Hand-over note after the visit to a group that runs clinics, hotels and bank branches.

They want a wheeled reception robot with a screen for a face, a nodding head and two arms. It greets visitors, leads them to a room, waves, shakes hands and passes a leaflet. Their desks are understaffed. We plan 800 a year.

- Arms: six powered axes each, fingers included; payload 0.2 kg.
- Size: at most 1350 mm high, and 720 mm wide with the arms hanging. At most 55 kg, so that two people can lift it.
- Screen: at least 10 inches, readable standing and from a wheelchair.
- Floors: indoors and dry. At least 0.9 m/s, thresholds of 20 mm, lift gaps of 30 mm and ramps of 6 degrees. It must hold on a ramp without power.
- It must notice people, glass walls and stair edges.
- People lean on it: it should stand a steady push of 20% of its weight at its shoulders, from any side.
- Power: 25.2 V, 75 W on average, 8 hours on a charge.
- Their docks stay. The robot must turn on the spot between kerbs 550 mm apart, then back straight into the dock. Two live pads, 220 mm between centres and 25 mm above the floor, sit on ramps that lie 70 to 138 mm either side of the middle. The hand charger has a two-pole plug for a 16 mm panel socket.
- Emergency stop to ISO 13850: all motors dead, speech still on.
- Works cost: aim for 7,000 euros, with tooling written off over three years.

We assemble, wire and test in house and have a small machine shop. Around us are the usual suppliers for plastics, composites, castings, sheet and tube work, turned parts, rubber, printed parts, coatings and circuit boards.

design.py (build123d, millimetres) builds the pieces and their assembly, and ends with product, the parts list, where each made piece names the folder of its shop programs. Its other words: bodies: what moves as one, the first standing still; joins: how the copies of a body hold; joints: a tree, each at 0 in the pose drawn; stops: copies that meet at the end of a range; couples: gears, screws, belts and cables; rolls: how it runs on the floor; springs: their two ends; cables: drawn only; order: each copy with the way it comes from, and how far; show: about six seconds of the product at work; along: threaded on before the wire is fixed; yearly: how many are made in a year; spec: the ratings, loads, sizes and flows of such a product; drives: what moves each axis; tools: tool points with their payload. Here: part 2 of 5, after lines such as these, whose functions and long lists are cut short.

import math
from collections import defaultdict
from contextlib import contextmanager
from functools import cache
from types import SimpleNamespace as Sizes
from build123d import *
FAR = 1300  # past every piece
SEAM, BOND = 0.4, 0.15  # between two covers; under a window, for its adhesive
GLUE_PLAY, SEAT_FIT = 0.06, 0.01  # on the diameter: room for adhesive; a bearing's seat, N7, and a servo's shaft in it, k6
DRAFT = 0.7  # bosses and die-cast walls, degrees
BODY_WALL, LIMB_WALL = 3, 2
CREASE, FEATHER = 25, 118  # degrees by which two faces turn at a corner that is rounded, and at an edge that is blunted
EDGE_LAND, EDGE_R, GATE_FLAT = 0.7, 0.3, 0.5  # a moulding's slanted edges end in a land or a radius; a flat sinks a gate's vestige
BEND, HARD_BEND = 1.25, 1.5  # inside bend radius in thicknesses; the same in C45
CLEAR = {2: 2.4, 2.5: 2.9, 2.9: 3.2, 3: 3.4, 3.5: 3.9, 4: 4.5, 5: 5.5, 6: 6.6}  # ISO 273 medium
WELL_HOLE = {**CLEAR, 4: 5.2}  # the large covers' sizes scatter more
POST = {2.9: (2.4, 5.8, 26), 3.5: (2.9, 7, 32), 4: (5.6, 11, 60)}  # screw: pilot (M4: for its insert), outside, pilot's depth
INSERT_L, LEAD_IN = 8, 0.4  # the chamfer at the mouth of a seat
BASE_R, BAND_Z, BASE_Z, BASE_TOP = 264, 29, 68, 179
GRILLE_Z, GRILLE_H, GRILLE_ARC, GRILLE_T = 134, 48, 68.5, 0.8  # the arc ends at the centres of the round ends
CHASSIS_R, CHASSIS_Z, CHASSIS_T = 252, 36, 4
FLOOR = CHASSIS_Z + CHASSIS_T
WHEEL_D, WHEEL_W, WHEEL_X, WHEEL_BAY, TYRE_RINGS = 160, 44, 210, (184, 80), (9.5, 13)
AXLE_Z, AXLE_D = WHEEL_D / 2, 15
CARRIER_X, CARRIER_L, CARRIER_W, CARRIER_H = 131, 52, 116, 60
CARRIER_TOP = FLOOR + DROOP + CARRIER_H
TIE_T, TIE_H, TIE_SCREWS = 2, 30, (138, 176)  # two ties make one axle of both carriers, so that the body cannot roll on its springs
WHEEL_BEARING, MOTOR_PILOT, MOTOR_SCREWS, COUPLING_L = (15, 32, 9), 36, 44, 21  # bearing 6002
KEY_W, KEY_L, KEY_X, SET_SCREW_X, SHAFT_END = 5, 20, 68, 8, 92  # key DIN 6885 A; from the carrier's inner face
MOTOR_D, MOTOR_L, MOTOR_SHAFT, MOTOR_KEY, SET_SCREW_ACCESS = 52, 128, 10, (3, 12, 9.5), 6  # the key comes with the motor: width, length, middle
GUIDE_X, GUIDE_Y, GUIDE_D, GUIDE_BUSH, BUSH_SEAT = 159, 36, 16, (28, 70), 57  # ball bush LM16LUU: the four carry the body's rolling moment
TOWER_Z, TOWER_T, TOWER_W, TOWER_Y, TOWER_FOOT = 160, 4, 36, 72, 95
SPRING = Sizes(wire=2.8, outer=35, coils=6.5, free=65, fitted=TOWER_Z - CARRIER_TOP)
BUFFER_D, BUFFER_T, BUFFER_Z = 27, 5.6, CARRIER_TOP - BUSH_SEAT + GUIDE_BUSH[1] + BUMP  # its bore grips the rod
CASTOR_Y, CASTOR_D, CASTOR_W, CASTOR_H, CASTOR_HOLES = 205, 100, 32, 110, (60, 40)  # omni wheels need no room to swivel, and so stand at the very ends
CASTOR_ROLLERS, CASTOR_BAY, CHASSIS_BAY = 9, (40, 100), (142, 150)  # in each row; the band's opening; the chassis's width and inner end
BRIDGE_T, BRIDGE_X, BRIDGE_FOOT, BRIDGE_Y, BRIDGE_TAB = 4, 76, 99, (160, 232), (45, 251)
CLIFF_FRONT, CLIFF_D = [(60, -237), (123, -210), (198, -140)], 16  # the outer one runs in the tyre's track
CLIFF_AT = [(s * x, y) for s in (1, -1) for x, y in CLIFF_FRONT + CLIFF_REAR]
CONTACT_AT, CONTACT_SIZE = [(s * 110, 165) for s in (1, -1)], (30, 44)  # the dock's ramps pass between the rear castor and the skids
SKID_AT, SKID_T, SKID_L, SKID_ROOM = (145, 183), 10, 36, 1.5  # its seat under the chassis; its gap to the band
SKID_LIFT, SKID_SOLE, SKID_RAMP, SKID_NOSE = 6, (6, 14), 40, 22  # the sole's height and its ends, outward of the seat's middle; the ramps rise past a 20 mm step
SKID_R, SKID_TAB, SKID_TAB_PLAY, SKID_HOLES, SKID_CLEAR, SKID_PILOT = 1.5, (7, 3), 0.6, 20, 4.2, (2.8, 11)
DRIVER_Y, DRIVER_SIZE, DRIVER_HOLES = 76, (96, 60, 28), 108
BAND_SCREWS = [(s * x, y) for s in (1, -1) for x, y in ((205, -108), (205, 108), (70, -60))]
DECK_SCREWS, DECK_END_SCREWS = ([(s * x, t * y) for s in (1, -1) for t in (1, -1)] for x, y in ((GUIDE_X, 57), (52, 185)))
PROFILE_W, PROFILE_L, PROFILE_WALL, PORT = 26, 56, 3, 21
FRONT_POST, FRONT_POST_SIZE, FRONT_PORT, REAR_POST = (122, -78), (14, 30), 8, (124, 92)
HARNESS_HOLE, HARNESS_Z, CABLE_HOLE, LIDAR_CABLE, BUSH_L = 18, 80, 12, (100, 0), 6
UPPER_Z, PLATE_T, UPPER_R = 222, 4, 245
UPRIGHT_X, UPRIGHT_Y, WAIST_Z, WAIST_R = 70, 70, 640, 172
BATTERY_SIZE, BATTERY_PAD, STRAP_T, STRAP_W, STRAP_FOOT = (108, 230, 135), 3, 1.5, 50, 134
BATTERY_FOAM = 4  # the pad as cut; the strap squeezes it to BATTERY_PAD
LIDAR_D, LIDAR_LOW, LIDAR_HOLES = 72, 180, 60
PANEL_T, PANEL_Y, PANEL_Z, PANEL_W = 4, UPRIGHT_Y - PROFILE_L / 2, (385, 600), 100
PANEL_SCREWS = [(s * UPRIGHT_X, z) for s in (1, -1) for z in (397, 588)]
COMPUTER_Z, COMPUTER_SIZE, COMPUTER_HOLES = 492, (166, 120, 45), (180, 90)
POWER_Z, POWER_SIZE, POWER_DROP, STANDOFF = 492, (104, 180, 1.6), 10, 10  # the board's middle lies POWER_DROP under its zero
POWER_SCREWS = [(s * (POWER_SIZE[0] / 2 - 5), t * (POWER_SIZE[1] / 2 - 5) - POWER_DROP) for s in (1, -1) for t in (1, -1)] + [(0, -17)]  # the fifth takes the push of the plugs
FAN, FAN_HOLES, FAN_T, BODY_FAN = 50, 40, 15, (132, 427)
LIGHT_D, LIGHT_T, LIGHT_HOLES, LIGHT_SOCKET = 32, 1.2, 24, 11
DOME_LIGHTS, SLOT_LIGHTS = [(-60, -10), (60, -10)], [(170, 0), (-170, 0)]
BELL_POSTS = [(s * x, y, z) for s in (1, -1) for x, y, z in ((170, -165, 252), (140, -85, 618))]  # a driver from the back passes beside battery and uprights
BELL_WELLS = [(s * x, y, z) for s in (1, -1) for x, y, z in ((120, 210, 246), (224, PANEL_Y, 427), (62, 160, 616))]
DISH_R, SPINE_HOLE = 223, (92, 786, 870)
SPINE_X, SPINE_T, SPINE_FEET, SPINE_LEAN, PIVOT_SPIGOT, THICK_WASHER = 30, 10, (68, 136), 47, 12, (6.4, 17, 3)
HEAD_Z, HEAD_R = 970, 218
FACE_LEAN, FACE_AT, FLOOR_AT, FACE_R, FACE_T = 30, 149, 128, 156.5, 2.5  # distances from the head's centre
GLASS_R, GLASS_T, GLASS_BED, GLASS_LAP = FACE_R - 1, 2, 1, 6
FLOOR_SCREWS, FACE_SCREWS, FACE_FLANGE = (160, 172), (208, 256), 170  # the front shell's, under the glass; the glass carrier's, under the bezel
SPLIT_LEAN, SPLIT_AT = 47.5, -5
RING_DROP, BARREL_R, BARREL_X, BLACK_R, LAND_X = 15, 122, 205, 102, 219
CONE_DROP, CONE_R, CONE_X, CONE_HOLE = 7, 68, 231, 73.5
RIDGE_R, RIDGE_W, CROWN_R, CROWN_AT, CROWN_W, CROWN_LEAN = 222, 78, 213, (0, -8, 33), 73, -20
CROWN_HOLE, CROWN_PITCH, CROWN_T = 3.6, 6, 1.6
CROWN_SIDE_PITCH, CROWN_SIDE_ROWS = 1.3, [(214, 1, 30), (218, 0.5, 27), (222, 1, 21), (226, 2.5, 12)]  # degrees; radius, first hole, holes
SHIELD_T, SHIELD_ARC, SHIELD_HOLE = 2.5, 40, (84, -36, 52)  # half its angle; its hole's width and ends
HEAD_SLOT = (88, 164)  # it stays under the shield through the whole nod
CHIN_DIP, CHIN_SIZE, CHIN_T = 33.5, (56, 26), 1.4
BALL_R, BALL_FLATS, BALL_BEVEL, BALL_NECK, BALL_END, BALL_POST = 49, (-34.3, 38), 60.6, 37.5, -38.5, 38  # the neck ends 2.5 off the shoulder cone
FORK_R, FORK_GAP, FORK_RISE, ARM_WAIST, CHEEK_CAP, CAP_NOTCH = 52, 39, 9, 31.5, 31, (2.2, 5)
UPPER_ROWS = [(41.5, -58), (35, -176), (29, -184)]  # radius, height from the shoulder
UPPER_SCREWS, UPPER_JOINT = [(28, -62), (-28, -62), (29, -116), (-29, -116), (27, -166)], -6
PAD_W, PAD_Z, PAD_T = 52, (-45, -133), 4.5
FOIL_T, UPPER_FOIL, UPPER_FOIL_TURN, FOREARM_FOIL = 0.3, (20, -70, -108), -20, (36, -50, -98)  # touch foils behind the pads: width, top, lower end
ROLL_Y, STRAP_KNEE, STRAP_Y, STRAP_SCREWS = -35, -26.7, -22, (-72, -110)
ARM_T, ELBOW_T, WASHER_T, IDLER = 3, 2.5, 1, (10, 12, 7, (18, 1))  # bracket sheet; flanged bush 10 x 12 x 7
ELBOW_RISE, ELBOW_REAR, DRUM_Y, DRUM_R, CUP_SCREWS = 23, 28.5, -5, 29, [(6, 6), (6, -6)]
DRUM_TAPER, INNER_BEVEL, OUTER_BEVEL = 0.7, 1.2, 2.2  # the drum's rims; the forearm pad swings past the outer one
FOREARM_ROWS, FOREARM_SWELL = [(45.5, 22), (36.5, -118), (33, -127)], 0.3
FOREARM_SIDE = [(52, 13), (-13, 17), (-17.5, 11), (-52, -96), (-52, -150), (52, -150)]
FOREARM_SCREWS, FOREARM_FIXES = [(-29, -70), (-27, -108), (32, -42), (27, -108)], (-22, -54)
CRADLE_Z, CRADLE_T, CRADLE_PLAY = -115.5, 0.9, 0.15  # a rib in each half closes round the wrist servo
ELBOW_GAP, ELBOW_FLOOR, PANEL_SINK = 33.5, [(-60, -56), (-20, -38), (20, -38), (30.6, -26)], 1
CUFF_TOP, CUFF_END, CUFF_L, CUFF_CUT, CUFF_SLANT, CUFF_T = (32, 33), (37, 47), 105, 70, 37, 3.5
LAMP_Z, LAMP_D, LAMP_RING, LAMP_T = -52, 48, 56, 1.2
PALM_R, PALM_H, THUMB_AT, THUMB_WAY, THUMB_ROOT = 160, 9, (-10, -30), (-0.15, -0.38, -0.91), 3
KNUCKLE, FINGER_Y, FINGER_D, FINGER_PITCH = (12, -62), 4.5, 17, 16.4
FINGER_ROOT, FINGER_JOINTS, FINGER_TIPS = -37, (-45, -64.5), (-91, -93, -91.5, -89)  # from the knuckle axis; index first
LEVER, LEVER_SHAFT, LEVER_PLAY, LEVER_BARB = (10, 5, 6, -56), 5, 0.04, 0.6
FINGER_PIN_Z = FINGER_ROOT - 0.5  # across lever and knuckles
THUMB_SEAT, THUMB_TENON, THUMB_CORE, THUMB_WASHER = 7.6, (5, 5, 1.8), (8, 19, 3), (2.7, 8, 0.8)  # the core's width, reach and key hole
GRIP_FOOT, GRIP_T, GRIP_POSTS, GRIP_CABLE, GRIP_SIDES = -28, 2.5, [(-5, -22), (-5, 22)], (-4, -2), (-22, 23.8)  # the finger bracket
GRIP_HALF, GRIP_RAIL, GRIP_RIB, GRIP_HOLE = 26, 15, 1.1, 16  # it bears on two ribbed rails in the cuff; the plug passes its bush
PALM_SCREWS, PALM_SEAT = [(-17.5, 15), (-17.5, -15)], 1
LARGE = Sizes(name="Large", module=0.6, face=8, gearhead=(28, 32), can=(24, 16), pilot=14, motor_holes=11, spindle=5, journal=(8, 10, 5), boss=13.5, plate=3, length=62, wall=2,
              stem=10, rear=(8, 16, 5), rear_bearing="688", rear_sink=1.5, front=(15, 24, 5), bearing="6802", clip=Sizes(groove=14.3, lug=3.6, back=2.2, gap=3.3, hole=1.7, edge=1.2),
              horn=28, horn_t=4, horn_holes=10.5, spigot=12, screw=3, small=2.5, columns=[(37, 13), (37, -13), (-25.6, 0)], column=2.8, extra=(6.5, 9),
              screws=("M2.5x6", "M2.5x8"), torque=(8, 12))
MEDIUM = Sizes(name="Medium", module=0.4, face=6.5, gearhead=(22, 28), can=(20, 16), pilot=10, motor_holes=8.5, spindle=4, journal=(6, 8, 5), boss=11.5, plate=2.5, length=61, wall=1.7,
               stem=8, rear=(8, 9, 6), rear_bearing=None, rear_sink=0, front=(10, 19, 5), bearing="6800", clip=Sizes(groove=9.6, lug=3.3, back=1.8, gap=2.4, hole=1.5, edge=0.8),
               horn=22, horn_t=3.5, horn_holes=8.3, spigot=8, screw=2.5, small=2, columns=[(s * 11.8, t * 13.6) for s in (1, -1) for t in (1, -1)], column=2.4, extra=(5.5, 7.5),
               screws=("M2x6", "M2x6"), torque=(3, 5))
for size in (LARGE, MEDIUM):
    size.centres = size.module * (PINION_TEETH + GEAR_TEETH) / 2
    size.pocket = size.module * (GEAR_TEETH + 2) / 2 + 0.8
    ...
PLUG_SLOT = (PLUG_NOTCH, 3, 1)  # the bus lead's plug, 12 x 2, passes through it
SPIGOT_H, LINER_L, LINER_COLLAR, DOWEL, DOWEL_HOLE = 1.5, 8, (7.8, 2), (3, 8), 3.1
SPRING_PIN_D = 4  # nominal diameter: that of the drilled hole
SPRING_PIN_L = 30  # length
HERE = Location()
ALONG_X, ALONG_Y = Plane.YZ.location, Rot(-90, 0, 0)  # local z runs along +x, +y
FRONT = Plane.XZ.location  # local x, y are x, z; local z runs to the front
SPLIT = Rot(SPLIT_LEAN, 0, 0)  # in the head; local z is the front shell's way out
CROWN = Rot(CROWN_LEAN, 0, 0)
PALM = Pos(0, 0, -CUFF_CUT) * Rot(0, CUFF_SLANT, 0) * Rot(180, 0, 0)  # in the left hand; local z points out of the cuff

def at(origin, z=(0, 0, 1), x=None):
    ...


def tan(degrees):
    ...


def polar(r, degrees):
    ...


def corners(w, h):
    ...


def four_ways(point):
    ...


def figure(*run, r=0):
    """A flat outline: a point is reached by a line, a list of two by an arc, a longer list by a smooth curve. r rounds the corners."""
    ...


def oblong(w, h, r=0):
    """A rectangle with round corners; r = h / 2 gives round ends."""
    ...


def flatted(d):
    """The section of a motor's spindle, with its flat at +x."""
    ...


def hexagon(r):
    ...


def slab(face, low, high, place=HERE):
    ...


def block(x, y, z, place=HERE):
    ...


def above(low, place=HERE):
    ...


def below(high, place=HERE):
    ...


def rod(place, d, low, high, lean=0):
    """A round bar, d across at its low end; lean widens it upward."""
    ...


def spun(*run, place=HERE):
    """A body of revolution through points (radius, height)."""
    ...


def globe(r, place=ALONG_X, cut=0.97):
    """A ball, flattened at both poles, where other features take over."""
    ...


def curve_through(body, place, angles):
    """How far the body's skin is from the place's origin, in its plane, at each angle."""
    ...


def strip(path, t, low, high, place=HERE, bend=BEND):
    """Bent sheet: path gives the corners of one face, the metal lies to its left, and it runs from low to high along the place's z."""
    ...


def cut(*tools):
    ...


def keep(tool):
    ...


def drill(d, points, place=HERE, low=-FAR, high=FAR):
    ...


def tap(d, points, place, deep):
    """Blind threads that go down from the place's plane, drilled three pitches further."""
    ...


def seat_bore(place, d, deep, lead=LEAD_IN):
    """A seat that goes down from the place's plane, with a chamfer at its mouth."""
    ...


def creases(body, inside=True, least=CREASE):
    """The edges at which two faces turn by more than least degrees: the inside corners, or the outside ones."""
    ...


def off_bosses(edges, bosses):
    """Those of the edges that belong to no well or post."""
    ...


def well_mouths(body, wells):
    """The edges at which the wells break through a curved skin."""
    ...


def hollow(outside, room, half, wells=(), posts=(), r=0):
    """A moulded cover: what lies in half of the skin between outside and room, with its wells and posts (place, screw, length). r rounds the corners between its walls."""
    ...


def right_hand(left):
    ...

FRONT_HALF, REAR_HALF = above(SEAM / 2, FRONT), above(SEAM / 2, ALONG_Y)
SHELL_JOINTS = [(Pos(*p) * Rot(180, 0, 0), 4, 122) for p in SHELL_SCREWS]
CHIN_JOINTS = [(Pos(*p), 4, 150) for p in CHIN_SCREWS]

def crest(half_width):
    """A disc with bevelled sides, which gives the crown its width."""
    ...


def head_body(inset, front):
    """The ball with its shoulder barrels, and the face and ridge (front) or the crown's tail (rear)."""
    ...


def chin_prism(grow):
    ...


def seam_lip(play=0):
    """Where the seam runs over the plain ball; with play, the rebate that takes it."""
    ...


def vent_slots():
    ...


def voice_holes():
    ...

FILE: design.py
def make_rear_head_shell():
    with BuildPart() as shell:
        add(hollow(head_body(0, False), head_body(BODY_WALL, False), below(SPLIT_AT - SEAM / 2), SHELL_JOINTS, CHIN_JOINTS, BODY_WALL / 2))
        fillet(well_mouths(shell.part, SHELL_JOINTS), EDGE_R)
        add(seam_lip())
        cut(slab(oblong(*HEAD_SLOT, 6), -FAR, -100))  # the spine passes here
        cut(*vent_slots(), *voice_holes())
    return shell.part


def make_head_shield():
    """In the frame SPLIT. It stands still in the neck's dish, 2.5 off the ball, and keeps fingers out of the spine's slot."""
    (wide, low, high), inner = SHIELD_HOLE, DISH_R - SHIELD_T
    on = lambda r, share: polar(r, share * SHIELD_ARC - 90)
    with BuildPart() as shield:
        add(spun((0, -inner), (0, -DISH_R), [on(DISH_R, 0.5), on(DISH_R, 1)], on(inner, 1), [on(inner, 0.5), (0, -inner)]))
        cut(slab(Pos(0, (low + high) / 2) * oblong(wide, high - low, 2), -FAR, 0))
    return shield.part


def bezel_body(inset):
    r, top, low = HEAD_R - inset, FACE_AT - 2 * inset, FLOOR_AT + SEAM - inset
    on = lambda h: (math.sqrt(r * r - h * h), h)
    rim = on(low + EDGE_LAND)
    return spun((0, low), (rim[0] + EDGE_LAND * tan(3), low), rim, [on((low + top) / 2), on(top)], (0, top))


def bezel_bore(grow=0):
    return rod(Pos(0, 0, FACE_AT) * Rot(180, 0, 0), 2 * (FACE_R + grow) + 0.4, 0, 3 * FACE_T, 1.5)


def make_face_bezel():
    """A trim ring over the glass carrier's screws; a blade in the seam under it lifts it off its tape."""
    with BuildPart() as bezel:
        add(bezel_body(0))
        cut(bezel_body(FACE_T))
        cut(bezel_bore())
        chamfer(bezel.edges().filter_by(GeomType.CIRCLE).sort_by(SortBy.RADIUS)[1], FACE_T / 2)  # it clears the fillet on the carrier's shoulder
    return bezel.part


def make_glass_carrier():
    """Glass and display come off with it as one module. Its ledge takes the glass's bed, and its shoulder the bezel"""
    ledge, shoulder, foot, bore = FACE_AT - GLASS_T - GLASS_BED, FACE_AT - 2 * FACE_T, FLOOR_AT + FACE_T, GLASS_R - GLASS_LAP
    with BuildPart() as carrier:
        add(spun((bore, ledge), (FACE_R - 0.3, ledge), (FACE_R - 0.1, shoulder), (FACE_R + FACE_T, shoulder), (FACE_R + FACE_T + 0.5, foot), (FACE_FLANGE - 0.1, foot), (FACE_FLANGE, FLOOR_AT),
                 (FACE_R + 0.6, FLOOR_AT), (FACE_R, shoulder - FACE_T), (bore, ledge - FACE_T)))
        fillet(creases(carrier.part), FACE_T / 2)
        drill(WELL_HOLE[4], corners(*FACE_SCREWS))
    return carrier.part


def make_chin_window():
    """In the frame SPLIT."""
    with BuildPart() as window:
        add(chin_prism(0))
        keep(globe(HEAD_R))
        cut(globe(HEAD_R - CHIN_T))
    return window.part


@cache
def crown_body(inset):
    """In the frame CROWN."""
    with BuildPart() as crown:
        add(globe(CROWN_R - inset, Pos(*CROWN_AT) * ALONG_X * Rot(0, 0, -90)))
        keep(crest(CROWN_W - 1.1 * inset))
        keep(above(inset, at((0, -6, HEAD_R), (0, 1, -0.9))))
        keep(above(SPLIT_AT + SEAM - 3 * inset, SPLIT))
        keep(above(120 - inset))
    return CROWN.inverse() * crown.part


def crown_side_holes(s, under=0):
    """Staggered rows that follow the ridge."""
    spots = [polar(r, 90 - (first + k) * CROWN_SIDE_PITCH) for r, first, count in CROWN_SIDE_ROWS for k in range(count)]
    return [slab(hexagon(CROWN_HOLE / 2 - 0.3 - under), -10, 10, CROWN.inverse() * ALONG_X * Pos(*p, s * 68)) for p in spots]


def crown_shell(side_holes):
    with BuildPart() as mesh:
        add(crown_body(0))
        cut(globe(RIDGE_R, ALONG_X * Rot(0, 0, -90)))
        cut(crown_body(CROWN_T))
        fillet(creases(mesh.part), CROWN_T / 2)
        if side_holes:
            cut(*crown_side_holes(1), *crown_side_holes(-1))
        with BuildSketch(Plane.XY.offset(190)):
            with Locations([((i + j % 2 / 2) * CROWN_PITCH, j * polar(CROWN_PITCH, 60)[1]) for j in range(-11, 16) for i in range(-9, 10 - j % 2)]):
                RegularPolygon(CROWN_HOLE / 2, 6, rotation=30)
        extrude(amount=70, mode=Mode.SUBTRACT)
    return mesh.part


def make_crown_mesh():
    return crown_shell(True)


def make_silver_ring():
    """Along z, which is the robot's x."""
    bore, seat = BARREL_R - BODY_WALL - 0.25, BARREL_X + 2.5
    with BuildPart() as ring:
        add(spun((bore - 2, BARREL_X - 3), (bore - 0.4, BARREL_X - 3), (bore, BARREL_X - 2.5), (bore, BARREL_X), (BARREL_R - 1.5, BARREL_X), (BARREL_R - 1.6, BARREL_X + 2),
                 (BARREL_R - 8, BARREL_X + 3), (BARREL_R - 9, BARREL_X + 2.2), (BARREL_R - 10, BARREL_X + 3.4), (BLACK_R + 0.2, seat + 2), (BLACK_R + 0.2, seat),
                 (BLACK_R - 5, seat), (BLACK_R - 5, seat - 2), (bore - 2.2, BARREL_X + 0.3)))
    return ring.part


def black_ring_body(inset):
    seat, land = BARREL_X + 2.5, CONE_R + RING_DROP - CONE_DROP
    return spun((0, seat - inset), (BLACK_R - 2.5 * inset, seat - inset), (BLACK_R - 2.5 * inset, seat + 2.2 - 0.8 * inset), (land - inset / 4, LAND_X - inset), (0, LAND_X - inset))


def make_black_ring():
    with BuildPart() as ring:
        add(black_ring_body(0))
        cut(black_ring_body(LIMB_WALL))
        drill(2 * (CONE_R - 4), [(0, RING_DROP - CONE_DROP)])
        cut(above(BLACK_R - GATE_FLAT, FRONT))
    return ring.part


def cone_body(inset):
    top, r = CONE_X - inset, CONE_R - 3 * inset
    return spun((0, LAND_X - 2 * inset), (r, LAND_X - 2 * inset), (r - 0.1, LAND_X + 1.5), [(CONE_R - 12 - inset, top - 3.2), (CONE_HOLE / 2 + CONE_DROP + 2, top)], (0, top))


def make_shoulder_cone():
    with BuildPart() as cone:
        add(cone_body(0))
        add(rod(HERE, 2 * (CONE_R - 4.25), LAND_X - LIMB_WALL, LAND_X))
        cut(cone_body(LIMB_WALL))
        drill(CONE_HOLE, [(0, CONE_DROP)])
    return cone.part


# ---------------------------------------------------------------- covers of the arm, drawn for the left one; +x is outward
ROLL_REAR = ROLL_Y + LARGE.length
BALL_FIXES, BALL_REAR_FIXES = [(-LARGE.centres - LARGE.extra[0], s * LARGE.extra[1]) for s in (1, -1)], [(0, 16), (0, -16)]
BALL_FRONT_WELLS = [(at((x, ROLL_REAR - LARGE.cover_z, z), (0, -1, 0)), 2.5, 16) for x, z in BALL_FIXES]
BALL_REAR_WELLS = [(at((x, ROLL_REAR + ARM_T, z), (0, 1, 0)), 2.5, 16) for x, z in BALL_REAR_FIXES]
BALL_JOINT = [(at((BALL_POST, 0, 0), (0, 1, 0)), 2.9, 45)]
UPPER_JOINTS = [(at((x, UPPER_JOINT, z), (0, 1, 0)), 2.9, 50) for x, z in UPPER_SCREWS]
UPPER_WELLS = [(at((0, STRAP_Y, z), (0, 1, 0)), 3, 70) for z in STRAP_SCREWS]
ELBOW_HORN = ELBOW_REAR - MEDIUM.length
FOREARM_JOINTS = [(at((0, y, z), (-1, 0, 0)), 2.9, 45) for y, z in FOREARM_SCREWS]
FOREARM_WELLS = [(at((ELBOW_HORN - ELBOW_T, 0, z), (-1, 0, 0)), 2.5, 16) for z in FOREARM_FIXES]
OUTER_HALF, INNER_HALF = above(SEAM / 2, ALONG_X), below(-SEAM / 2, ALONG_X)


@cache
def ball_body(inset):
    """The shoulder ball on its neck. Its front is bevelled to let the upper arm's strap pass."""
    r, bevel, front, rear = BALL_R - inset, BALL_BEVEL - inset * math.sqrt(2), BALL_FLATS[0] + inset, BALL_FLATS[1] - inset
    crease = (math.sqrt(2 * r * r - bevel * bevel) - bevel) / 2
    neck, end = BALL_NECK - inset, -BALL_END + 20 * inset
    ball = spun((0, front), (bevel + front, front), (bevel + crease, crease), [(r, 0), (math.sqrt(r * r - rear * rear), rear)], (0, rear), place=ALONG_Y * Rot(0, 0, 180))
    stub = spun((0, 14 + inset), (neck, 20 + inset), (neck, end), (0, end), place=Rot(0, -90, 0))
    if inset:
        ball, stub = (body.fillet(inset / 2, creases(body, False)) for body in (ball, stub))
    return ball + stub


def make_front_ball_cover():
    with BuildPart() as cover:
        add(hollow(ball_body(0), ball_body(LIMB_WALL), FRONT_HALF, BALL_FRONT_WELLS, BALL_JOINT))
        drill(LARGE.horn + 2, [(0, 0)], FRONT)
    return cover.part


def make_rear_ball_cover():
    with BuildPart() as cover:
        add(hollow(ball_body(0), ball_body(LIMB_WALL), REAR_HALF, BALL_REAR_WELLS + BALL_JOINT, r=LIMB_WALL / 2))
        drill(IDLER[1] + 2, [(0, 0)], FRONT)
        fillet(well_mouths(cover.part, BALL_JOINT), EDGE_R)
    return cover.part


@cache
def upper_body(inset):
    """The shoulder's fork and the upper arm."""
    r, waist = FORK_R - inset, ARM_WAIST - 1.1 * inset
    on = lambda radius, side: (radius, side * math.sqrt(r * r - radius * radius))
    (r0, z0), (r1, z1), (r2, z2) = UPPER_ROWS
    end = z2 - 20 * inset
    body = spun((0, on(10, 1)[1]), on(10, 1), [(r, 0), on(waist, -1)], (r0 - inset, z0 - 0.3 * inset), (r1 - inset, z1 + 0.3 * inset), (r2 - inset, z2 + inset / 3), (r2 - inset, end), (0, end))
    return body.fillet(LIMB_WALL / 2 + inset, creases(body))


def fork_gap(grow=0):
    """Where the ball shows between the fork's cheeks, and its neck swings."""
    half = FORK_GAP + grow
    notch = lambda z: figure((half, FAR), (half, z), [(0, z - half), (-half, z)], (-half, FAR))
    return slab(notch(FORK_RISE), 0, FAR, ALONG_X) + slab(notch(0), -FAR, 0, ALONG_X)


def fork_rim():
    """What is trimmed off round the fork, along the mould's pull, so that its edge ends in a land."""
    r, waist = math.sqrt(FORK_R ** 2 - (FORK_GAP + EDGE_LAND) ** 2), -math.sqrt(FORK_R ** 2 - ARM_WAIST ** 2) + EDGE_LAND
    outer = [(math.sqrt(r * r + FORK_RISE ** 2 - 2 * FORK_RISE * z), z) for z in (FORK_RISE, (FORK_RISE + waist) / 2, waist)]
    return slab(figure((-r, waist), (-r, 0), [(0, r), outer[0]], outer[1:], (FAR, waist), (FAR, FAR), (-FAR, FAR), (-FAR, waist)), -FAR, FAR, FRONT)


def upper_cover(half, wells=(), posts=()):
    with BuildPart() as cover:
        add(hollow(upper_body(0), upper_body(LIMB_WALL), half, wells, posts))
        cut(fork_gap(), cap_seam(FRONT, CHEEK_CAP, globe(FORK_R - 0.5, HERE)))
        cut(fork_rim())
    return cover.part


@cache
def make_left_front_arm_cover():
    with BuildPart() as cover:
        add(upper_cover(FRONT_HALF, posts=UPPER_JOINTS))
    return cover.part


@cache
def make_left_rear_arm_cover():
    with BuildPart() as cover:
        add(upper_cover(REAR_HALF, UPPER_JOINTS + UPPER_WELLS))
        fillet(well_mouths(cover.part, UPPER_JOINTS), EDGE_R)
        add(rod(ALONG_Y, IDLER[0] - 0.1, ROLL_REAR + 0.5, ROLL_REAR + 5) + rod(ALONG_Y, IDLER[0] - 0.1, ROLL_REAR + 5, FORK_R - 1.6, DRAFT))  # idler pin
        cut(rod(ALONG_Y * Rot(180, 0, 0), IDLER[0] - 4.5, 2.4 - FORK_R, 0, DRAFT))
    return cover.part


def upper_cone(grow):
    (r0, z0), (r1, z1) = UPPER_ROWS[:2]
    lean = math.degrees(math.atan2(r0 - r1, z0 - z1))
    return rod(Rot(0, 0, 180), 2 * (r1 + grow), z1, 0, lean)


def make_upper_arm_pad():
    half, (top, low) = PAD_W / 2, PAD_Z
    outline = lambda less: figure((half - less, top - less), (half - less, low + half), [(0, low + less), (less - half, low + half)], (less - half, top - less)).outer_wire()
    with BuildPart() as pad:
        add(Solid.make_loft([ALONG_X * Pos(0, 0, 20) * outline(-0.5), ALONG_X * Pos(0, 0, 50) * outline(2.5)], ruled=True))
        keep(upper_cone(PAD_T))
        cut(upper_cone(0))
    return pad.part


def drum_body(inset, end):
    """One half of the elbow's drum, from the middle out to x = end."""
    r, long = DRUM_R - inset, abs(end) - inset
    bevel = (OUTER_BEVEL if end > 0 else INNER_BEVEL) * (1 - 0.75 * inset / CUP_WALL)
    return spun((0, SEAM / 2 - inset), (r, SEAM / 2 - inset), (r - DRUM_TAPER, long - bevel), (r - DRUM_TAPER - bevel, long), (0, long), place=at((0, DRUM_Y, 0), (math.copysign(1, end), 0, 0), (0, 0, 1)))


CUP_WALL = 1.8
OUTER_CUP, INNER_CUP = ELBOW_REAR + ELBOW_T + CUP_WALL, ELBOW_REAR - MEDIUM.cover_z - CUP_WALL
INNER_CUP_SCREWS = [(-MEDIUM.centres - MEDIUM.extra[0], s * MEDIUM.extra[1]) for s in (1, -1)]


def cup_opening(end, grow=0):
    """The flat and the notch that the upper arm and the elbow's bracket need; both widen toward the cup's end."""
    def section(x):
        half, top = 11.6 + grow + abs(x) * tan(DRAFT), ELBOW_RISE - 0.3 - grow - abs(x) * tan(DRAFT)
        return ALONG_X * Pos(0, 0, x) * figure((50, 50), (50, top), (half, top), (half, top - 5), (-half, top - 5), (-half, top), (-50, top), (-50, 50)).outer_wire()
    return Solid.make_loft([section(x) for x in (0, 1.5 * end)], ruled=True)


def elbow_cup(end, screws):
    with BuildPart() as cup:
        add(drum_body(0, end))
        cut(drum_body(CUP_WALL, end), cup_opening(end))
        drill(CLEAR[2.5], screws, ALONG_X)
    return cup.part


@cache
def make_left_outer_elbow_cup():
    with BuildPart() as cup:
        add(elbow_cup(OUTER_CUP, CUP_SCREWS))
        drill(5.6, [(-x, y) for x, y in MEDIUM.columns], ALONG_X)  # round the heads of the servo's screws
    return cup.part


@cache
def make_left_inner_elbow_cup():
    with BuildPart() as cup:
        add(elbow_cup(INNER_CUP, INNER_CUP_SCREWS))
        drill(MEDIUM.horn + 2.5, [(0, 0)], ALONG_X)
        cut(slab(journal_boss(MEDIUM, 0.35), -FAR, FAR, ALONG_X * Rot(0, 0, 180)))
        drill(4.8, [(-x, y) for x, y in MEDIUM.columns], ALONG_X)  # round the heads of the servo's screws
    return cup.part


def forearm_cone(inset, past=0):
    (r0, z0), (r1, z1), (r2, z2) = FOREARM_ROWS
    swell = [(r0 + (r1 - r0) * k - inset + FOREARM_SWELL, z0 + (z1 - z0) * k) for k in (1 / 3, 2 / 3)]
    return spun((0, z0), (r0 - inset, z0), [*swell, (r1 - inset, z1 + 0.2 * inset)], (r2 - 1.08 * inset, z2), (r2 - 1.08 * inset, z2 - past), (0, z2 - past), place=Rot(0, 0, 90))


@cache
def forearm_body(inset):
    with BuildPart() as side:
        with BuildSketch(Plane.YZ):
            add(figure(*FOREARM_SIDE))
            offset(amount=-inset - 0.01, kind=Kind.INTERSECTION)
        extrude(amount=48, taper=1.2, both=True)
    return forearm_cone(inset, 12 * inset) & side.part


def elbow_gap(grow, half, draft):
    """The room for the elbow's drum and the folded upper arm; its floor is lower in the middle by draft."""
    def section(x):
        g = grow + draft * (1 - abs(x) / ELBOW_GAP)
        floor = [(y + g * (y > 0), z - 1.1 * g) for y, z in ELBOW_FLOOR]
        return ALONG_X * Pos(0, 0, x) * figure(*floor, (floor[-1][0], 60), (floor[0][0], 60)).outer_wire()
    return Solid.make_loft([section(x) for x in (-half, 0, half)], ruled=True)


def cap_seam(place, d, skin):
    """The groove round a joint's cap."""
    return rod(place, d + 0.8, -FAR, FAR).cut(rod(place, d - 0.8, -FAR, FAR), skin)

def wrist_cradle():
    """It hands a grip on the forearm to the servo's case, so that the covers' two screws only locate them."""
    servo, grow = MEDIUM, 40 * tan(0.5)
    side = figure(*((x, CRADLE_Z + s * (CRADLE_T / 2 + grow * (x != 0))) for s in (1, -1) for x in (40 * s, 0, -40 * s)))
    with BuildSketch() as case:
        for centre, r in servo_rounds(servo):
            with Locations(centre):
                Circle(r + CRADLE_PLAY)
        make_hull()
    return (slab(side, -40, 40, FRONT) & forearm_cone(LIMB_WALL / 2)) - slab(case.face(), -FAR, 0)


def forearm_cover(half, wells=(), posts=()):
    between = slab(figure((-60, -13.5), (0, -14.3), (60, -13.5), (60, 13.5), (0, 14.3), (-60, 13.5)), -60, 0)  # the bracket passes between the floor's two ribs
    floor = elbow_gap(2.3, 50, -0.4).cut(elbow_gap(0, 52, 0.4), between)
    room, (back, knee) = (forearm_body(LIMB_WALL) - floor).solid(), ELBOW_FLOOR[-1]
    room = room.fillet(LIMB_WALL / 2, [edge for edge in creases(room, False) if edge.center().Y > back + 1 and edge.center().Z > knee])
    with BuildPart() as cover:
        add(hollow(forearm_body(0), room - wrist_cradle(), half, wells, posts))
        cut(elbow_gap(0, ELBOW_GAP, 0.4))
        edges = off_bosses(creases(cover.part), [*wells, *posts])
        cheek = [edge for edge in edges if edge.center().Y < back - 10 and edge.center().Z > knee]
        fillet(cheek + [edge for edge in edges if abs(edge.center().Z - CRADLE_Z) < LIMB_WALL], LIMB_WALL / 2)
        cut(cap_seam(ALONG_X, CHEEK_CAP - 3, forearm_cone(0.5)))
        cut(slab(Pos(CHEEK_CAP / 2 - 1.5, 0) * oblong(*CAP_NOTCH, 0.4), -FAR, FAR, ALONG_X) - forearm_cone(0.9))
    return cover.part


def panel_prism(grow):
    """The forearm's touch panel, which runs round the elbow's cap."""
    g, r = grow, 22 - grow
    return slab(figure((33 + g, 2 + g), (r, 2 + g), [polar(r, -60), polar(r, -130)], (-18 - g, -22), (-30 - g, -66), (-29 - g, -102 - g), (29 + g, -102 - g)), 0, FAR, ALONG_X)


@cache
def make_left_outer_forearm_cover():
    with BuildPart() as cover:
        add(forearm_cover(OUTER_HALF, posts=FOREARM_JOINTS))
        cut(panel_prism(0.3) - forearm_cone(PANEL_SINK))
        fillet(creases(cover.part, False, FEATHER), EDGE_R)
    return cover.part


@cache
def make_left_inner_forearm_cover():
    with BuildPart() as cover:
        add(forearm_cover(INNER_HALF, FOREARM_JOINTS + FOREARM_WELLS))
        fillet(well_mouths(cover.part, FOREARM_JOINTS), EDGE_R)
        fillet(creases(cover.part, False, FEATHER), EDGE_R)
    return cover.part


@cache
def make_left_forearm_pad():
    with BuildPart() as pad:
        add(forearm_cone(-0.3))
        keep(panel_prism(0))
        cut(forearm_cone(PANEL_SINK))
    return pad.part


def touch_foil(body, wide, top, low):
    """It lies on the inside of a cover, behind the pad."""
    with BuildPart() as foil:
        add(block((0, FAR), (-wide / 2, wide / 2), (low, top)))
        keep(body(LIMB_WALL))
        cut(body(LIMB_WALL + FOIL_T))
    return foil.part


def make_upper_arm_foil():
    return touch_foil(lambda inset: Rot(0, 0, 180) * upper_body(inset), *UPPER_FOIL)


def make_forearm_foil():
    return touch_foil(forearm_cone, *FOREARM_FOIL)


# ---------------------------------------------------------------- hand
CUFF_POSTS = [(at((x, y, GRIP_FOOT), (0, 0, -1)), 2.9, 30) for x, y in GRIP_POSTS]
LAMP = Pos(0, 0, LAMP_Z) * ALONG_X
LEVER_AXIS = at((0, 0, 0), (0, 1, 0), (0, 0, 1))  # the shaft's flat looks up
PALM_WELLS = [(Pos(*p, PALM_SEAT), 2.5, 10) for p in PALM_SCREWS]
THUMB_NORMAL = Plane(PALM).z_dir
THUMB = at((PALM * Pos(THUMB_AT[0], -THUMB_AT[1], THUMB_SEAT)).position, THUMB_NORMAL, Vector(THUMB_WAY) - THUMB_NORMAL * THUMB_NORMAL.dot(Vector(THUMB_WAY)))  # it leans toward local x


@cache
def cuff_body(inset):
    ends = ((CUFF_TOP, 0), (CUFF_END, -CUFF_L))
    flare = Solid.make_loft([Pos(0, 0, z) * Rot(0, 0, 90) * Wire([Edge.make_ellipse(b - inset, a - inset)]) for (a, b), z in ends], ruled=True)
    return flare & below(-CUFF_T * inset / LIMB_WALL) if inset > 0 else flare


def horn_points(servo):
    return [polar(servo.horn_holes, 45 + 90 * k) for k in range(4)]


def horn_seat(servo, place, low, high, dowels=(0, 180)):
    """Holes for a horn's spigot, its screws and its dowel, which lies on either side as the arm is left or right."""
    drill(servo.spigot + 0.2, [(0, 0)], place, low, high)
    drill(CLEAR[servo.screw], horn_points(servo), place, low, high)
    drill(DOWEL_HOLE, [polar(servo.horn_holes, a) for a in dowels], place, low, high)


def plug_slot(place, low, high):
    cut(slab(oblong(*PLUG_SLOT), low, high, place * Rot(0, 0, 90)))


def rib(start, end, thick, tip, root):
    """A moulded or cast rib from start to end, which is thick at its tip and drafted toward its root."""
    grow, along = abs(root - tip) * tan(0.5), Vector(*end) - Vector(*start)
    side = figure((-thick / 2, tip), (thick / 2, tip), (thick / 2 + grow, root), (-thick / 2 - grow, root))
    return slab(side, 0, along.length, at((*start, 0), along, Vector(0, 0, 1).cross(along)))


def cuff_rails():
    """Each post stands in a rail, whose ends are tied to the wall."""
    runs = [run for _, y in GRIP_POSTS for run in (((-GRIP_RAIL, y), (GRIP_RAIL, y)), *(((x, 0.96 * y), (x, 1.5 * y)) for x in (GRIP_RAIL, -GRIP_RAIL)))]
    ribs = [rib(*run, GRIP_RIB, GRIP_FOOT, -1) & cuff_body(LIMB_WALL / 2) for run in runs]
    return ribs[0].fuse(*ribs[1:]).cut(*(rod(place, POST[2.9][1] - 1, -30, 1) for place, _, _ in CUFF_POSTS))


def lamp_hole():
    return rod(LAMP, LAMP_D - 10, 22, 70, 2)


@cache
def make_left_cuff():
    with BuildPart() as cuff:
        add(hollow(cuff_body(0), cuff_body(LIMB_WALL), below(0, PALM), posts=CUFF_POSTS, r=LIMB_WALL / 2))
        add(cuff_rails())
        horn_seat(MEDIUM, HERE, -5, 1, [0])
        plug_slot(HERE, -5, 1)
        cut(lamp_hole())
    return cuff.part


def lamp_skin(outside, proud):
    with BuildPart() as skin:
        add(cuff_body(-proud))
        keep(rod(LAMP, outside, 0, FAR))
        cut(cuff_body(0))
    return skin.part


def make_hand_light_disc():
    with BuildPart() as disc:
        add(lamp_skin(LAMP_D, LAMP_T))
        cut(below(LAMP_Z - LAMP_D / 2 + GATE_FLAT))
    return disc.part


def make_hand_light_ring():
    with BuildPart() as ring:
        add(lamp_skin(LAMP_RING, LAMP_T + 0.3))
        drill(LAMP_D + 0.3, [(0, 0)], LAMP)
    return ring.part


@cache
def palm_body(inset):
    """In the frame PALM."""
    angles = range(0, 360, 15)
    reach = curve_through(cuff_body(0), PALM, angles)
    rim = lambda z: Wire([Edge.make_spline([Vector(*polar(r - 1.1 * inset - z * tan(5), a), z) for r, a in zip(reach, angles)], periodic=True)])
    with BuildPart() as palm:
        add(Solid.make_loft([rim(-inset), rim(12)], ruled=True))
        keep(globe(PALM_R - inset, Pos(0, 0, PALM_H - PALM_R) * ALONG_X * Rot(0, 0, -90)))
        add(rod(Pos(THUMB_AT[0], -THUMB_AT[1], THUMB_SEAT) * Rot(180, 0, 0), 16.5 - 2 * inset, inset, 7, 8))
    return palm.part


@cache
def make_left_palm():
    with BuildPart() as palm:
        add(hollow(palm_body(0), palm_body(LIMB_WALL), above(0), PALM_WELLS))
        cut(slab(oblong(THUMB_TENON[0] + 0.3, THUMB_TENON[1] + 0.3, 0.2), -LIMB_WALL - 1, 1, PALM.inverse() * THUMB))
        cut(block((-22, FAR), (-FINGER_Y - LEVER[1] / 2 - 1, -FINGER_Y + LEVER[1] / 2 + 1), (-5, 20)))
    return palm.part


def digit(d, root, joints, tip, place):
    """A finger that hangs from root to tip, with a crease at each joint."""
    r = d / 2
    creases = [p for z in joints for p in ((r, z + 1.2), (r - 1, z), (r, z - 1.2))]
    return spun((0, root + r), [(0.6 * r, root + 0.8 * r), (r, root)], *creases, (r, tip + r), [(0.6 * r, tip + 0.2 * r), (0, tip)], place=place)


def lever_bar(grow=0):
    w, t, top, low = LEVER
    side = [(w / 2 + grow, top), (w / 2 + grow, low + 8), (w / 2 + LEVER_BARB + grow, low + 7), (w / 2 + grow, low + 3), (w / 2 + grow, low - max(grow, 0))]
    return slab(figure(*side, *((-x, z) for x, z in side[::-1])), -t / 2 - grow, t / 2 + grow, FRONT)


def make_finger_lever():
    """Its hole lies on the knuckle axis, and takes the flat of the servo's shaft. The fingers are pushed over its barbs, and pinned."""
    with BuildPart() as lever:
        add(lever_bar())
        cut(slab(flatted(LEVER_SHAFT + LEVER_PLAY), -LEVER[1], LEVER[1], LEVER_AXIS))
        drill(SPRING_PIN_D, [(0, FINGER_PIN_Z)], FRONT)
    return lever.part


def finger_pin_hole(grow=0):
    """The pin goes in from the little finger's side."""
    return rod(Pos(0, 0, FINGER_PIN_Z) * ALONG_Y, SPRING_PIN_D - 0.2 + grow, -SPRING_PIN_L / 2 - 0.5, 60)


def make_fingers():
    half = 1.5 * FINGER_PITCH
    with BuildPart() as fingers:
        add([digit(FINGER_D, FINGER_ROOT, FINGER_JOINTS, tip, Pos(0, k * FINGER_PITCH - half) * Rot(0, 0, 20)) for k, tip in enumerate(FINGER_TIPS)])
        add(rod(Pos(0, 0, FINGER_PIN_Z) * FRONT, FINGER_D - 2, -half, half))
        add(slab(oblong(FINGER_D - 4.4, 2 * LEVER[1]), LEVER[3] - 2, FINGER_ROOT))  # a web round the lever
        cut(lever_bar(-0.15), finger_pin_hole())
    return fingers.part


THUMB_BEND = Vector(THUMB_WAY).get_angle(THUMB_NORMAL)


def thumb_core_blank():
    """Its tenon stands in the palm's wall; the silicone is moulded over the rest, and through its hole."""
    (tenon, t, deep), (wide, reach, key) = THUMB_TENON, THUMB_CORE
    u, v = polar(reach - wide / 2, 90 - THUMB_BEND)
    with BuildPart() as core:
        with BuildSketch(Plane.XZ):
            SlotCenterPoint((u / 2, THUMB_ROOT + v / 2), (u, THUMB_ROOT + v), wide)
            Rectangle(2 * wide, wide, align=(Align.CENTER, Align.MAX), mode=Mode.SUBTRACT)
            Rectangle(wide, THUMB_ROOT, align=(Align.CENTER, Align.MIN))
            Rectangle(tenon, deep, align=(Align.CENTER, Align.MAX))
            with Locations((u, THUMB_ROOT + v)):
                Circle(key / 2, mode=Mode.SUBTRACT)
        extrude(amount=t / 2, both=True)
    return core.part


def make_thumb_core():
    with BuildPart() as core:
        add(thumb_core_blank())
        tap(2.5, [(0, 0)], Pos(0, 0, -THUMB_TENON[2]) * Rot(180, 0, 0), 6)
    return core.part


def thumb_body():
    return digit(15.5, 0, (-13, -24), -40, Pos(0, 0, THUMB_ROOT) * Rot(0, THUMB_BEND + 180, 0) * Rot(0, 0, 30)) - below(0)


def make_thumb():
    with BuildPart() as thumb:
        add(thumb_body())
        cut(thumb_core_blank())
    return thumb.part


def make_right_front_arm_cover():
    return right_hand(make_left_front_arm_cover())


def make_right_rear_arm_cover():
    return right_hand(make_left_rear_arm_cover())


def make_right_outer_elbow_cup():
    return right_hand(make_left_outer_elbow_cup())


def make_right_inner_elbow_cup():
    return right_hand(make_left_inner_elbow_cup())


def make_right_outer_forearm_cover():
    return right_hand(make_left_outer_forearm_cover())


def make_right_inner_forearm_cover():
    return right_hand(make_left_inner_forearm_cover())


def make_right_forearm_pad():
    return right_hand(make_left_forearm_pad())


def make_right_cuff():
    return right_hand(make_left_cuff())


def make_right_palm():
    return right_hand(make_left_palm())


# ---------------------------------------------------------------- chassis and wheel drives
TOWER_SCREWS = [(s * GUIDE_X, t * (TOWER_FOOT - 7)) for s in (1, -1) for t in (1, -1)]
BRIDGE_SCREWS = [(s * (BRIDGE_FOOT - 7), y) for s in (1, -1) for y in (BRIDGE_Y[0] + 12, BRIDGE_Y[1] - 12)]
GUIDES = [(s * GUIDE_X, t * GUIDE_Y) for s in (1, -1) for t in (1, -1)]
POST_SCREWS = [(s * x, y + t * port) for s in (1, -1) for (x, y), port in ((FRONT_POST, FRONT_PORT), (REAR_POST, PORT)) for t in (1, -1)]
UPRIGHTS = corners(2 * UPRIGHT_X, 2 * UPRIGHT_Y)
UPRIGHT_SCREWS = [(x, y + t * PORT) for x, y in UPRIGHTS for t in (1, -1)]
SPINE_SCREWS = [(s * (SPINE_X + SPINE_T / 2), y) for s in (1, -1) for y in SPINE_FEET]
CONTACT_SCREWS = [(x, y + t * 14) for x, y in CONTACT_AT for t in (1, -1)]
SKID_SCREWS = [(x, y + t * SKID_HOLES / 2) for x, y in four_ways(SKID_AT) for t in (1, -1)]
DRIVER_SCREWS = corners(DRIVER_HOLES, 2 * DRIVER_Y)
LIDAR_SCREWS = [polar(LIDAR_HOLES / 2, 45 + 90 * k) for k in range(4)]
STRAP_FIXES = [(0, s * (STRAP_FOOT - 6)) for s in (1, -1)]
WAIST_CABLES = [(0, 128), (0, -10)]
LIGHT_SCREWS = [(s * LIGHT_HOLES / 2, 0) for s in (1, -1)]


def make_chassis_plate():
    with BuildPart() as plate:
        with BuildSketch(Plane.XY.offset(CHASSIS_Z)):
            Circle(CHASSIS_R)
            with Locations((WHEEL_BAY[0] + 50, 0), (-WHEEL_BAY[0] - 50, 0)):
                RectangleRounded(100, 2 * WHEEL_BAY[1], 6, mode=Mode.SUBTRACT)
            with Locations((0, CHASSIS_BAY[1] + 60), (0, -CHASSIS_BAY[1] - 60)):
                RectangleRounded(CHASSIS_BAY[0], 120, 20, mode=Mode.SUBTRACT)
            with Locations([Pos(x, y) * Rot(0, 0, math.degrees(math.atan2(y, x))) for x, y in CLIFF_AT if abs(x) > CHASSIS_BAY[0] / 2]):
                SlotCenterPoint((CLIFF_D, 0), (0, 0), CLIFF_D, mode=Mode.SUBTRACT)
            with Locations(*four_ways(SKID_AT)):
                Rectangle(SKID_T + SKID_TAB_PLAY, SKID_TAB[0] + SKID_TAB_PLAY, mode=Mode.SUBTRACT)
        extrude(amount=CHASSIS_T)
        drill(CLEAR[6], POST_SCREWS + GUIDES)
        drill(4, TOWER_SCREWS + BRIDGE_SCREWS + [(x, -y) for x, y in BRIDGE_SCREWS] + BAND_SCREWS + DRIVER_SCREWS)
        drill(CLEAR[4], CONTACT_SCREWS)
        drill(10, CONTACT_AT)
        drill(SKID_CLEAR, SKID_SCREWS)
    return plate.part


def make_castor_bridge():
    """The rear one; the front one is the same, turned round."""
    x, y = BRIDGE_TAB
    with BuildPart() as bridge:
        add(strip([(-BRIDGE_FOOT, FLOOR), (-BRIDGE_X + BRIDGE_T, FLOOR), (-BRIDGE_X + BRIDGE_T, CASTOR_H), (BRIDGE_X - BRIDGE_T, CASTOR_H), (BRIDGE_X - BRIDGE_T, FLOOR), (BRIDGE_FOOT, FLOOR)],
                  BRIDGE_T, -BRIDGE_Y[1], -BRIDGE_Y[0], FRONT))
        add([strip([(BRIDGE_Y[1], CASTOR_H), (y, CASTOR_H), (y, GRILLE_Z + 9)], BRIDGE_T, s * x - 11, s * x + 11, ALONG_X) for s in (1, -1)])
        drill(CLEAR[4], BRIDGE_SCREWS)
        drill(CLEAR[6], corners(*CASTOR_HOLES), Pos(0, CASTOR_Y))
        drill(4, [(x, GRILLE_Z), (-x, GRILLE_Z)], FRONT)
        drill(4, DECK_END_SCREWS[::2])
    return bridge.part


def make_corner_skid():
    """Rides clear of the floor between a castor and a tyre, and props that corner if the robot is pushed. Its seat is z = 0, and its nose points along +y."""
    (heel, toe), half, (tab_l, tab_h) = SKID_SOLE, SKID_L / 2, SKID_TAB
    sole, ledge, nose = SKID_LIFT - CHASSIS_Z, BAND_Z - SKID_ROOM - CHASSIS_Z, toe + (SKID_NOSE - SKID_LIFT) / tan(SKID_RAMP)
    with BuildPart() as skid:
        with BuildSketch(Plane.YZ) as side:
            add(figure((heel, sole), (toe, sole), (nose, SKID_NOSE - CHASSIS_Z), (nose, ledge), (half, ledge), (half, 0), (-half, 0), (-half, sole + (heel + half) * tan(SKID_RAMP))))
            fillet(side.vertices().filter_by(lambda corner: corner.Y < 0), SKID_R)
            Rectangle(tab_l, 2 * tab_h)
            chamfer(side.vertices().group_by(Axis.Y)[-1], 2 * LEAD_IN)
        extrude(amount=SKID_T / 2, both=True)
        drill(SKID_PILOT[0], [(0, t * SKID_HOLES / 2) for t in (1, -1)], low=-SKID_PILOT[1])
    return skid.part


def make_spring_tower():
    """Stands over the wheel carrier, with its middle at x = 0."""
    y = TOWER_Y - TOWER_T
    with BuildPart() as tower:
        add(strip([(-TOWER_FOOT, FLOOR), (-y, FLOOR), (-y, TOWER_Z), (y, TOWER_Z), (y, FLOOR), (TOWER_FOOT, FLOOR)], TOWER_T, -TOWER_W / 2, TOWER_W / 2, ALONG_X))
        drill(CLEAR[6], [(0, y) for _, y in GUIDES[:2]])
        drill(CLEAR[4], [(0, y) for _, y in TOWER_SCREWS[:2]])
        drill(4, [(0, y) for _, y in DECK_SCREWS[:2]])
    return tower.part


def make_guide_rod():
    length = TOWER_Z - FLOOR
    with BuildPart() as guide:
        with BuildSketch():
            Circle(GUIDE_D / 2)
        extrude(amount=length)
        chamfer(guide.edges().filter_by(GeomType.CIRCLE), 0.5)
        for end in (Rot(180, 0, 0), Pos(0, 0, length)):
            tap(6, [(0, 0)], end, 11)
    return guide.part


def make_bump_sleeve():
    """A soft buffer at the guide rod's top, inside the spring. The ball bush meets it at the end of the axle's travel."""
    return make_ring(BUFFER_D - 2 * BUFFER_T, BUFFER_D, TOWER_Z - BUFFER_Z)


def make_suspension_spring():
    with BuildPart() as spring:
        with BuildSketch():
            Circle(SPRING.outer / 2)
            Circle(SPRING.outer / 2 - SPRING.wire, mode=Mode.SUBTRACT)
        extrude(amount=SPRING.fitted)
    return spring.part


def make_wheel_carrier():
    """The axle runs along z from the motor's face; y is up."""
    seat, wide, high = WHEEL_BEARING[1] - SEAT_FIT, WHEEL_BEARING[2], CARRIER_TOP - AXLE_Z
    top = at((0, high, GUIDE_X - CARRIER_X), (0, 1, 0), (1, 0, 0))
    with BuildPart() as carrier:
        with BuildSketch():
            with Locations((0, high - CARRIER_H / 2)):
                Rectangle(CARRIER_W, CARRIER_H)
        extrude(amount=CARRIER_L)
        cut(spun((0, 0), (MOTOR_PILOT / 2 + 0.5, 0), (MOTOR_PILOT / 2, 0.5), (MOTOR_PILOT / 2, COUPLING_L), (seat / 2 + 0.5, COUPLING_L), (seat / 2, COUPLING_L + 0.5),
                 (seat / 2, COUPLING_L + wide), (13.5, COUPLING_L + wide), (13.5, CARRIER_L - wide), (seat / 2, CARRIER_L - wide), (seat / 2, CARRIER_L - 0.5), (seat / 2 + 0.5, CARRIER_L), (0, CARRIER_L)))
        cut(*(seat_bore(top * Pos(y, 0), GUIDE_BUSH[0] - SEAT_FIT, BUSH_SEAT, 0.5) for y in (GUIDE_Y, -GUIDE_Y)))
        drill(GUIDE_D + 2, [(GUIDE_Y, 0), (-GUIDE_Y, 0)], top)  # the floor that is left carries the bush
        drill(SET_SCREW_ACCESS, [(0, 0)], Pos(0, 0, SET_SCREW_X) * ALONG_Y, 0)
        tap(5, corners(MOTOR_SCREWS, MOTOR_SCREWS), Rot(180, 0, 0), 10)
        for s in (1, -1):
            for x in TIE_SCREWS:
                tap(6, [(0, 0)], at((s * CARRIER_W / 2, high - TIE_H / 2, x - CARRIER_X), (s, 0, 0)), 12)
    return carrier.part


TIE_FIXES = [(s * x, 0) for s in (1, -1) for x in TIE_SCREWS]


def make_axle_tie():
    with BuildPart() as tie:
        extrude(oblong(2 * (CARRIER_X + CARRIER_L), TIE_H, 3), TIE_T)
        drill(CLEAR[6], TIE_FIXES)
    return tie.part


def make_bearing_spacer():
    """Between the inner rings, so that the wheel's screw does not load the balls."""
    return make_ring(AXLE_D + 0.5, AXLE_D + 4, CARRIER_L - COUPLING_L - 2 * WHEEL_BEARING[2])


def make_wheel_shaft():
    r = AXLE_D / 2
    with BuildPart() as shaft:
        add(spun((0, 3), (10.5, 3), (11, 3.5), (11, COUPLING_L - 1), (9.5, COUPLING_L - 1), (9.5, COUPLING_L), (r, COUPLING_L), (r, SHAFT_END - 0.5), (r - 0.5, SHAFT_END), (0, SHAFT_END)))
        cut(seat_bore(Pos(0, 0, 3) * Rot(180, 0, 0), MOTOR_SHAFT, COUPLING_L - 7))
        tap(6, [(0, 0)], Pos(0, 0, SHAFT_END), 12)
        drill(5, [(0, 0)], Pos(0, 0, SET_SCREW_X) * ALONG_Y, 0)
        wide, long, middle = MOTOR_KEY
        cut(slab(Pos(0, middle - 2) * Rot(0, 0, 90) * oblong(long + 6, wide, wide / 2), MOTOR_SHAFT / 2 - 1, FAR, ALONG_X))  # open, for the motor's key
        cut(slab(Pos(0, KEY_X) * Rot(0, 0, 90) * oblong(KEY_L, KEY_W, KEY_W / 2), r - 3, r + 1, ALONG_X))
    return shaft.part


# ---------------------------------------------------------------- body frame
def frame_section():
    """The maker's own extrusion: a cable channel between two screw ports."""
    with BuildSketch() as section:
        RectangleRounded(PROFILE_W, PROFILE_L, 2)
        Rectangle(PROFILE_W - 2 * PROFILE_WALL, PROFILE_L - 2 * PROFILE_WALL, mode=Mode.SUBTRACT)
        for s in (1, -1):
            with Locations((0, s * (PORT + 2.5))):
                Rectangle(11.2, 5)
        with Locations((0, PORT), (0, -PORT)):
            Circle(5.6)
            Circle(2.5, mode=Mode.SUBTRACT)
    return section.face()


def profile(length):
    with BuildPart() as bar:
        extrude(frame_section(), length)
        for end in (Rot(180, 0, 0), Pos(0, 0, length)):
            drill(6, [(0, PORT), (0, -PORT)], end, -14, 1)
    return bar.part


def make_front_post():
    length = UPPER_Z - FLOOR
    with BuildPart() as bar:
        with BuildSketch():
            RectangleRounded(*FRONT_POST_SIZE, 2)
        extrude(amount=length)
        for end in (Rot(180, 0, 0), Pos(0, 0, length)):
            tap(6, [(0, FRONT_PORT), (0, -FRONT_PORT)], end, 14)
    return bar.part


def make_rear_post():
    with BuildPart() as bar:
        add(profile(UPPER_Z - FLOOR))
        drill(HARNESS_HOLE, [(0, HARNESS_Z)], ALONG_X, -FAR, 0)
    return bar.part


def make_front_upright():
    with BuildPart() as bar:
        add(profile(WAIST_Z - UPPER_Z - PLATE_T))
    return bar.part


def make_rear_upright():
    with BuildPart() as bar:
        add(profile(WAIST_Z - UPPER_Z - PLATE_T))
        drill(4, [(0, z - UPPER_Z - PLATE_T) for _, z in PANEL_SCREWS[:2]], FRONT, PORT)
    return bar.part


def tab(x, wide, y, z, to, t=PLATE_T):
    """A tab of a flat plate whose underside is at z: it is bent toward the height to, and its outer face stands at y."""
    out, up = math.copysign(1, y), to > z
    path = [(y - out * (t + BEND * t), z + t * (not up)), (y, z + t * (not up)), (y, to)]
    path = [(path[0][0] - out, path[0][1]), *path[1:]]
    return strip(path if (out > 0) == up else path[::-1], t, x - wide / 2, x + wide / 2, ALONG_X)


def make_upper_deck():
    front, rear, reach = BELL_POSTS[::2], BELL_WELLS[::3], PLATE_T * (1 + BEND) + 1
    with BuildPart() as deck:
        with BuildSketch(Plane.XY.offset(UPPER_Z)):
            Circle(UPPER_R)
            add(figure((-FAR, front[0][1] + reach), (FAR, front[0][1] + reach), (FAR, rear[0][1] - reach), (-FAR, rear[0][1] - reach)), mode=Mode.INTERSECT)
            with Locations(REAR_POST, (-REAR_POST[0], REAR_POST[1])):
                RectangleRounded(18, 26, 4, mode=Mode.SUBTRACT)
        extrude(amount=PLATE_T)
        add([tab(x, 22, y, UPPER_Z, z + 10) for x, y, z in front + rear])
        drill(CLEAR[6], POST_SCREWS + UPRIGHT_SCREWS)
        drill(CLEAR[3], LIDAR_SCREWS)
        drill(4, STRAP_FIXES)
        drill(CABLE_HOLE, [LIDAR_CABLE])
        drill(4.2, [(u + a, v + b) for u, v in SLOT_LIGHTS for a, b in LIGHT_SCREWS])  # clinched standoffs M3
        drill(WELL_HOLE[4], [(x, z) for x, _, z in front], FRONT, 0)
        drill(4, [(x, z) for x, _, z in rear], FRONT, -FAR, 0)
    return deck.part


def make_battery_pad():
    with BuildPart() as pad:
        extrude(oblong(*BATTERY_SIZE[:2], 6), BATTERY_FOAM)
        drill(10, LIDAR_SCREWS)
    return pad.part


def make_battery_strap():
    y, top = BATTERY_SIZE[1] / 2 + 2, BATTERY_SIZE[2] + BATTERY_PAD
    with BuildPart() as strap:
        add(strip([(-STRAP_FOOT, 0), (-y, 0), (-y, top), (y, top), (y, 0), (STRAP_FOOT, 0)], STRAP_T, -STRAP_W / 2, STRAP_W / 2, ALONG_X))
        drill(CLEAR[4], STRAP_FIXES)
    return strap.part


def make_electronics_panel():
    """Lies in the plane FRONT; its two arms carry the bell's sides."""
    (x, _, z), (low, high) = BELL_WELLS[1], PANEL_Z
    side = [(PANEL_W, low), (x + 7, z - 12), (x + 7, z + 12), (PANEL_W + 50, z + 42), (PANEL_W, z + 52), (PANEL_W, high)]
    with BuildPart() as panel:
        extrude(figure(*side, *((-u, v) for u, v in side[::-1]), r=4), PANEL_T)
        drill(CLEAR[4], PANEL_SCREWS)
        drill(4, [(x, z), (-x, z), *((u, v + COMPUTER_Z) for u, v in corners(*COMPUTER_HOLES))])
        drill(4.2, POWER_SCREWS, Pos(0, POWER_Z))  # clinched standoffs M3
        drill(FAN - 4, [BODY_FAN])
        drill(3, corners(FAN_HOLES, FAN_HOLES)[::3], Pos(*BODY_FAN))
        drill(HARNESS_HOLE, [(0, high - 20)])
    return panel.part


APRON_SCREWS = [(s * x, z) for s in (1, -1) for x, z in ((48, 560), (97, 540))]
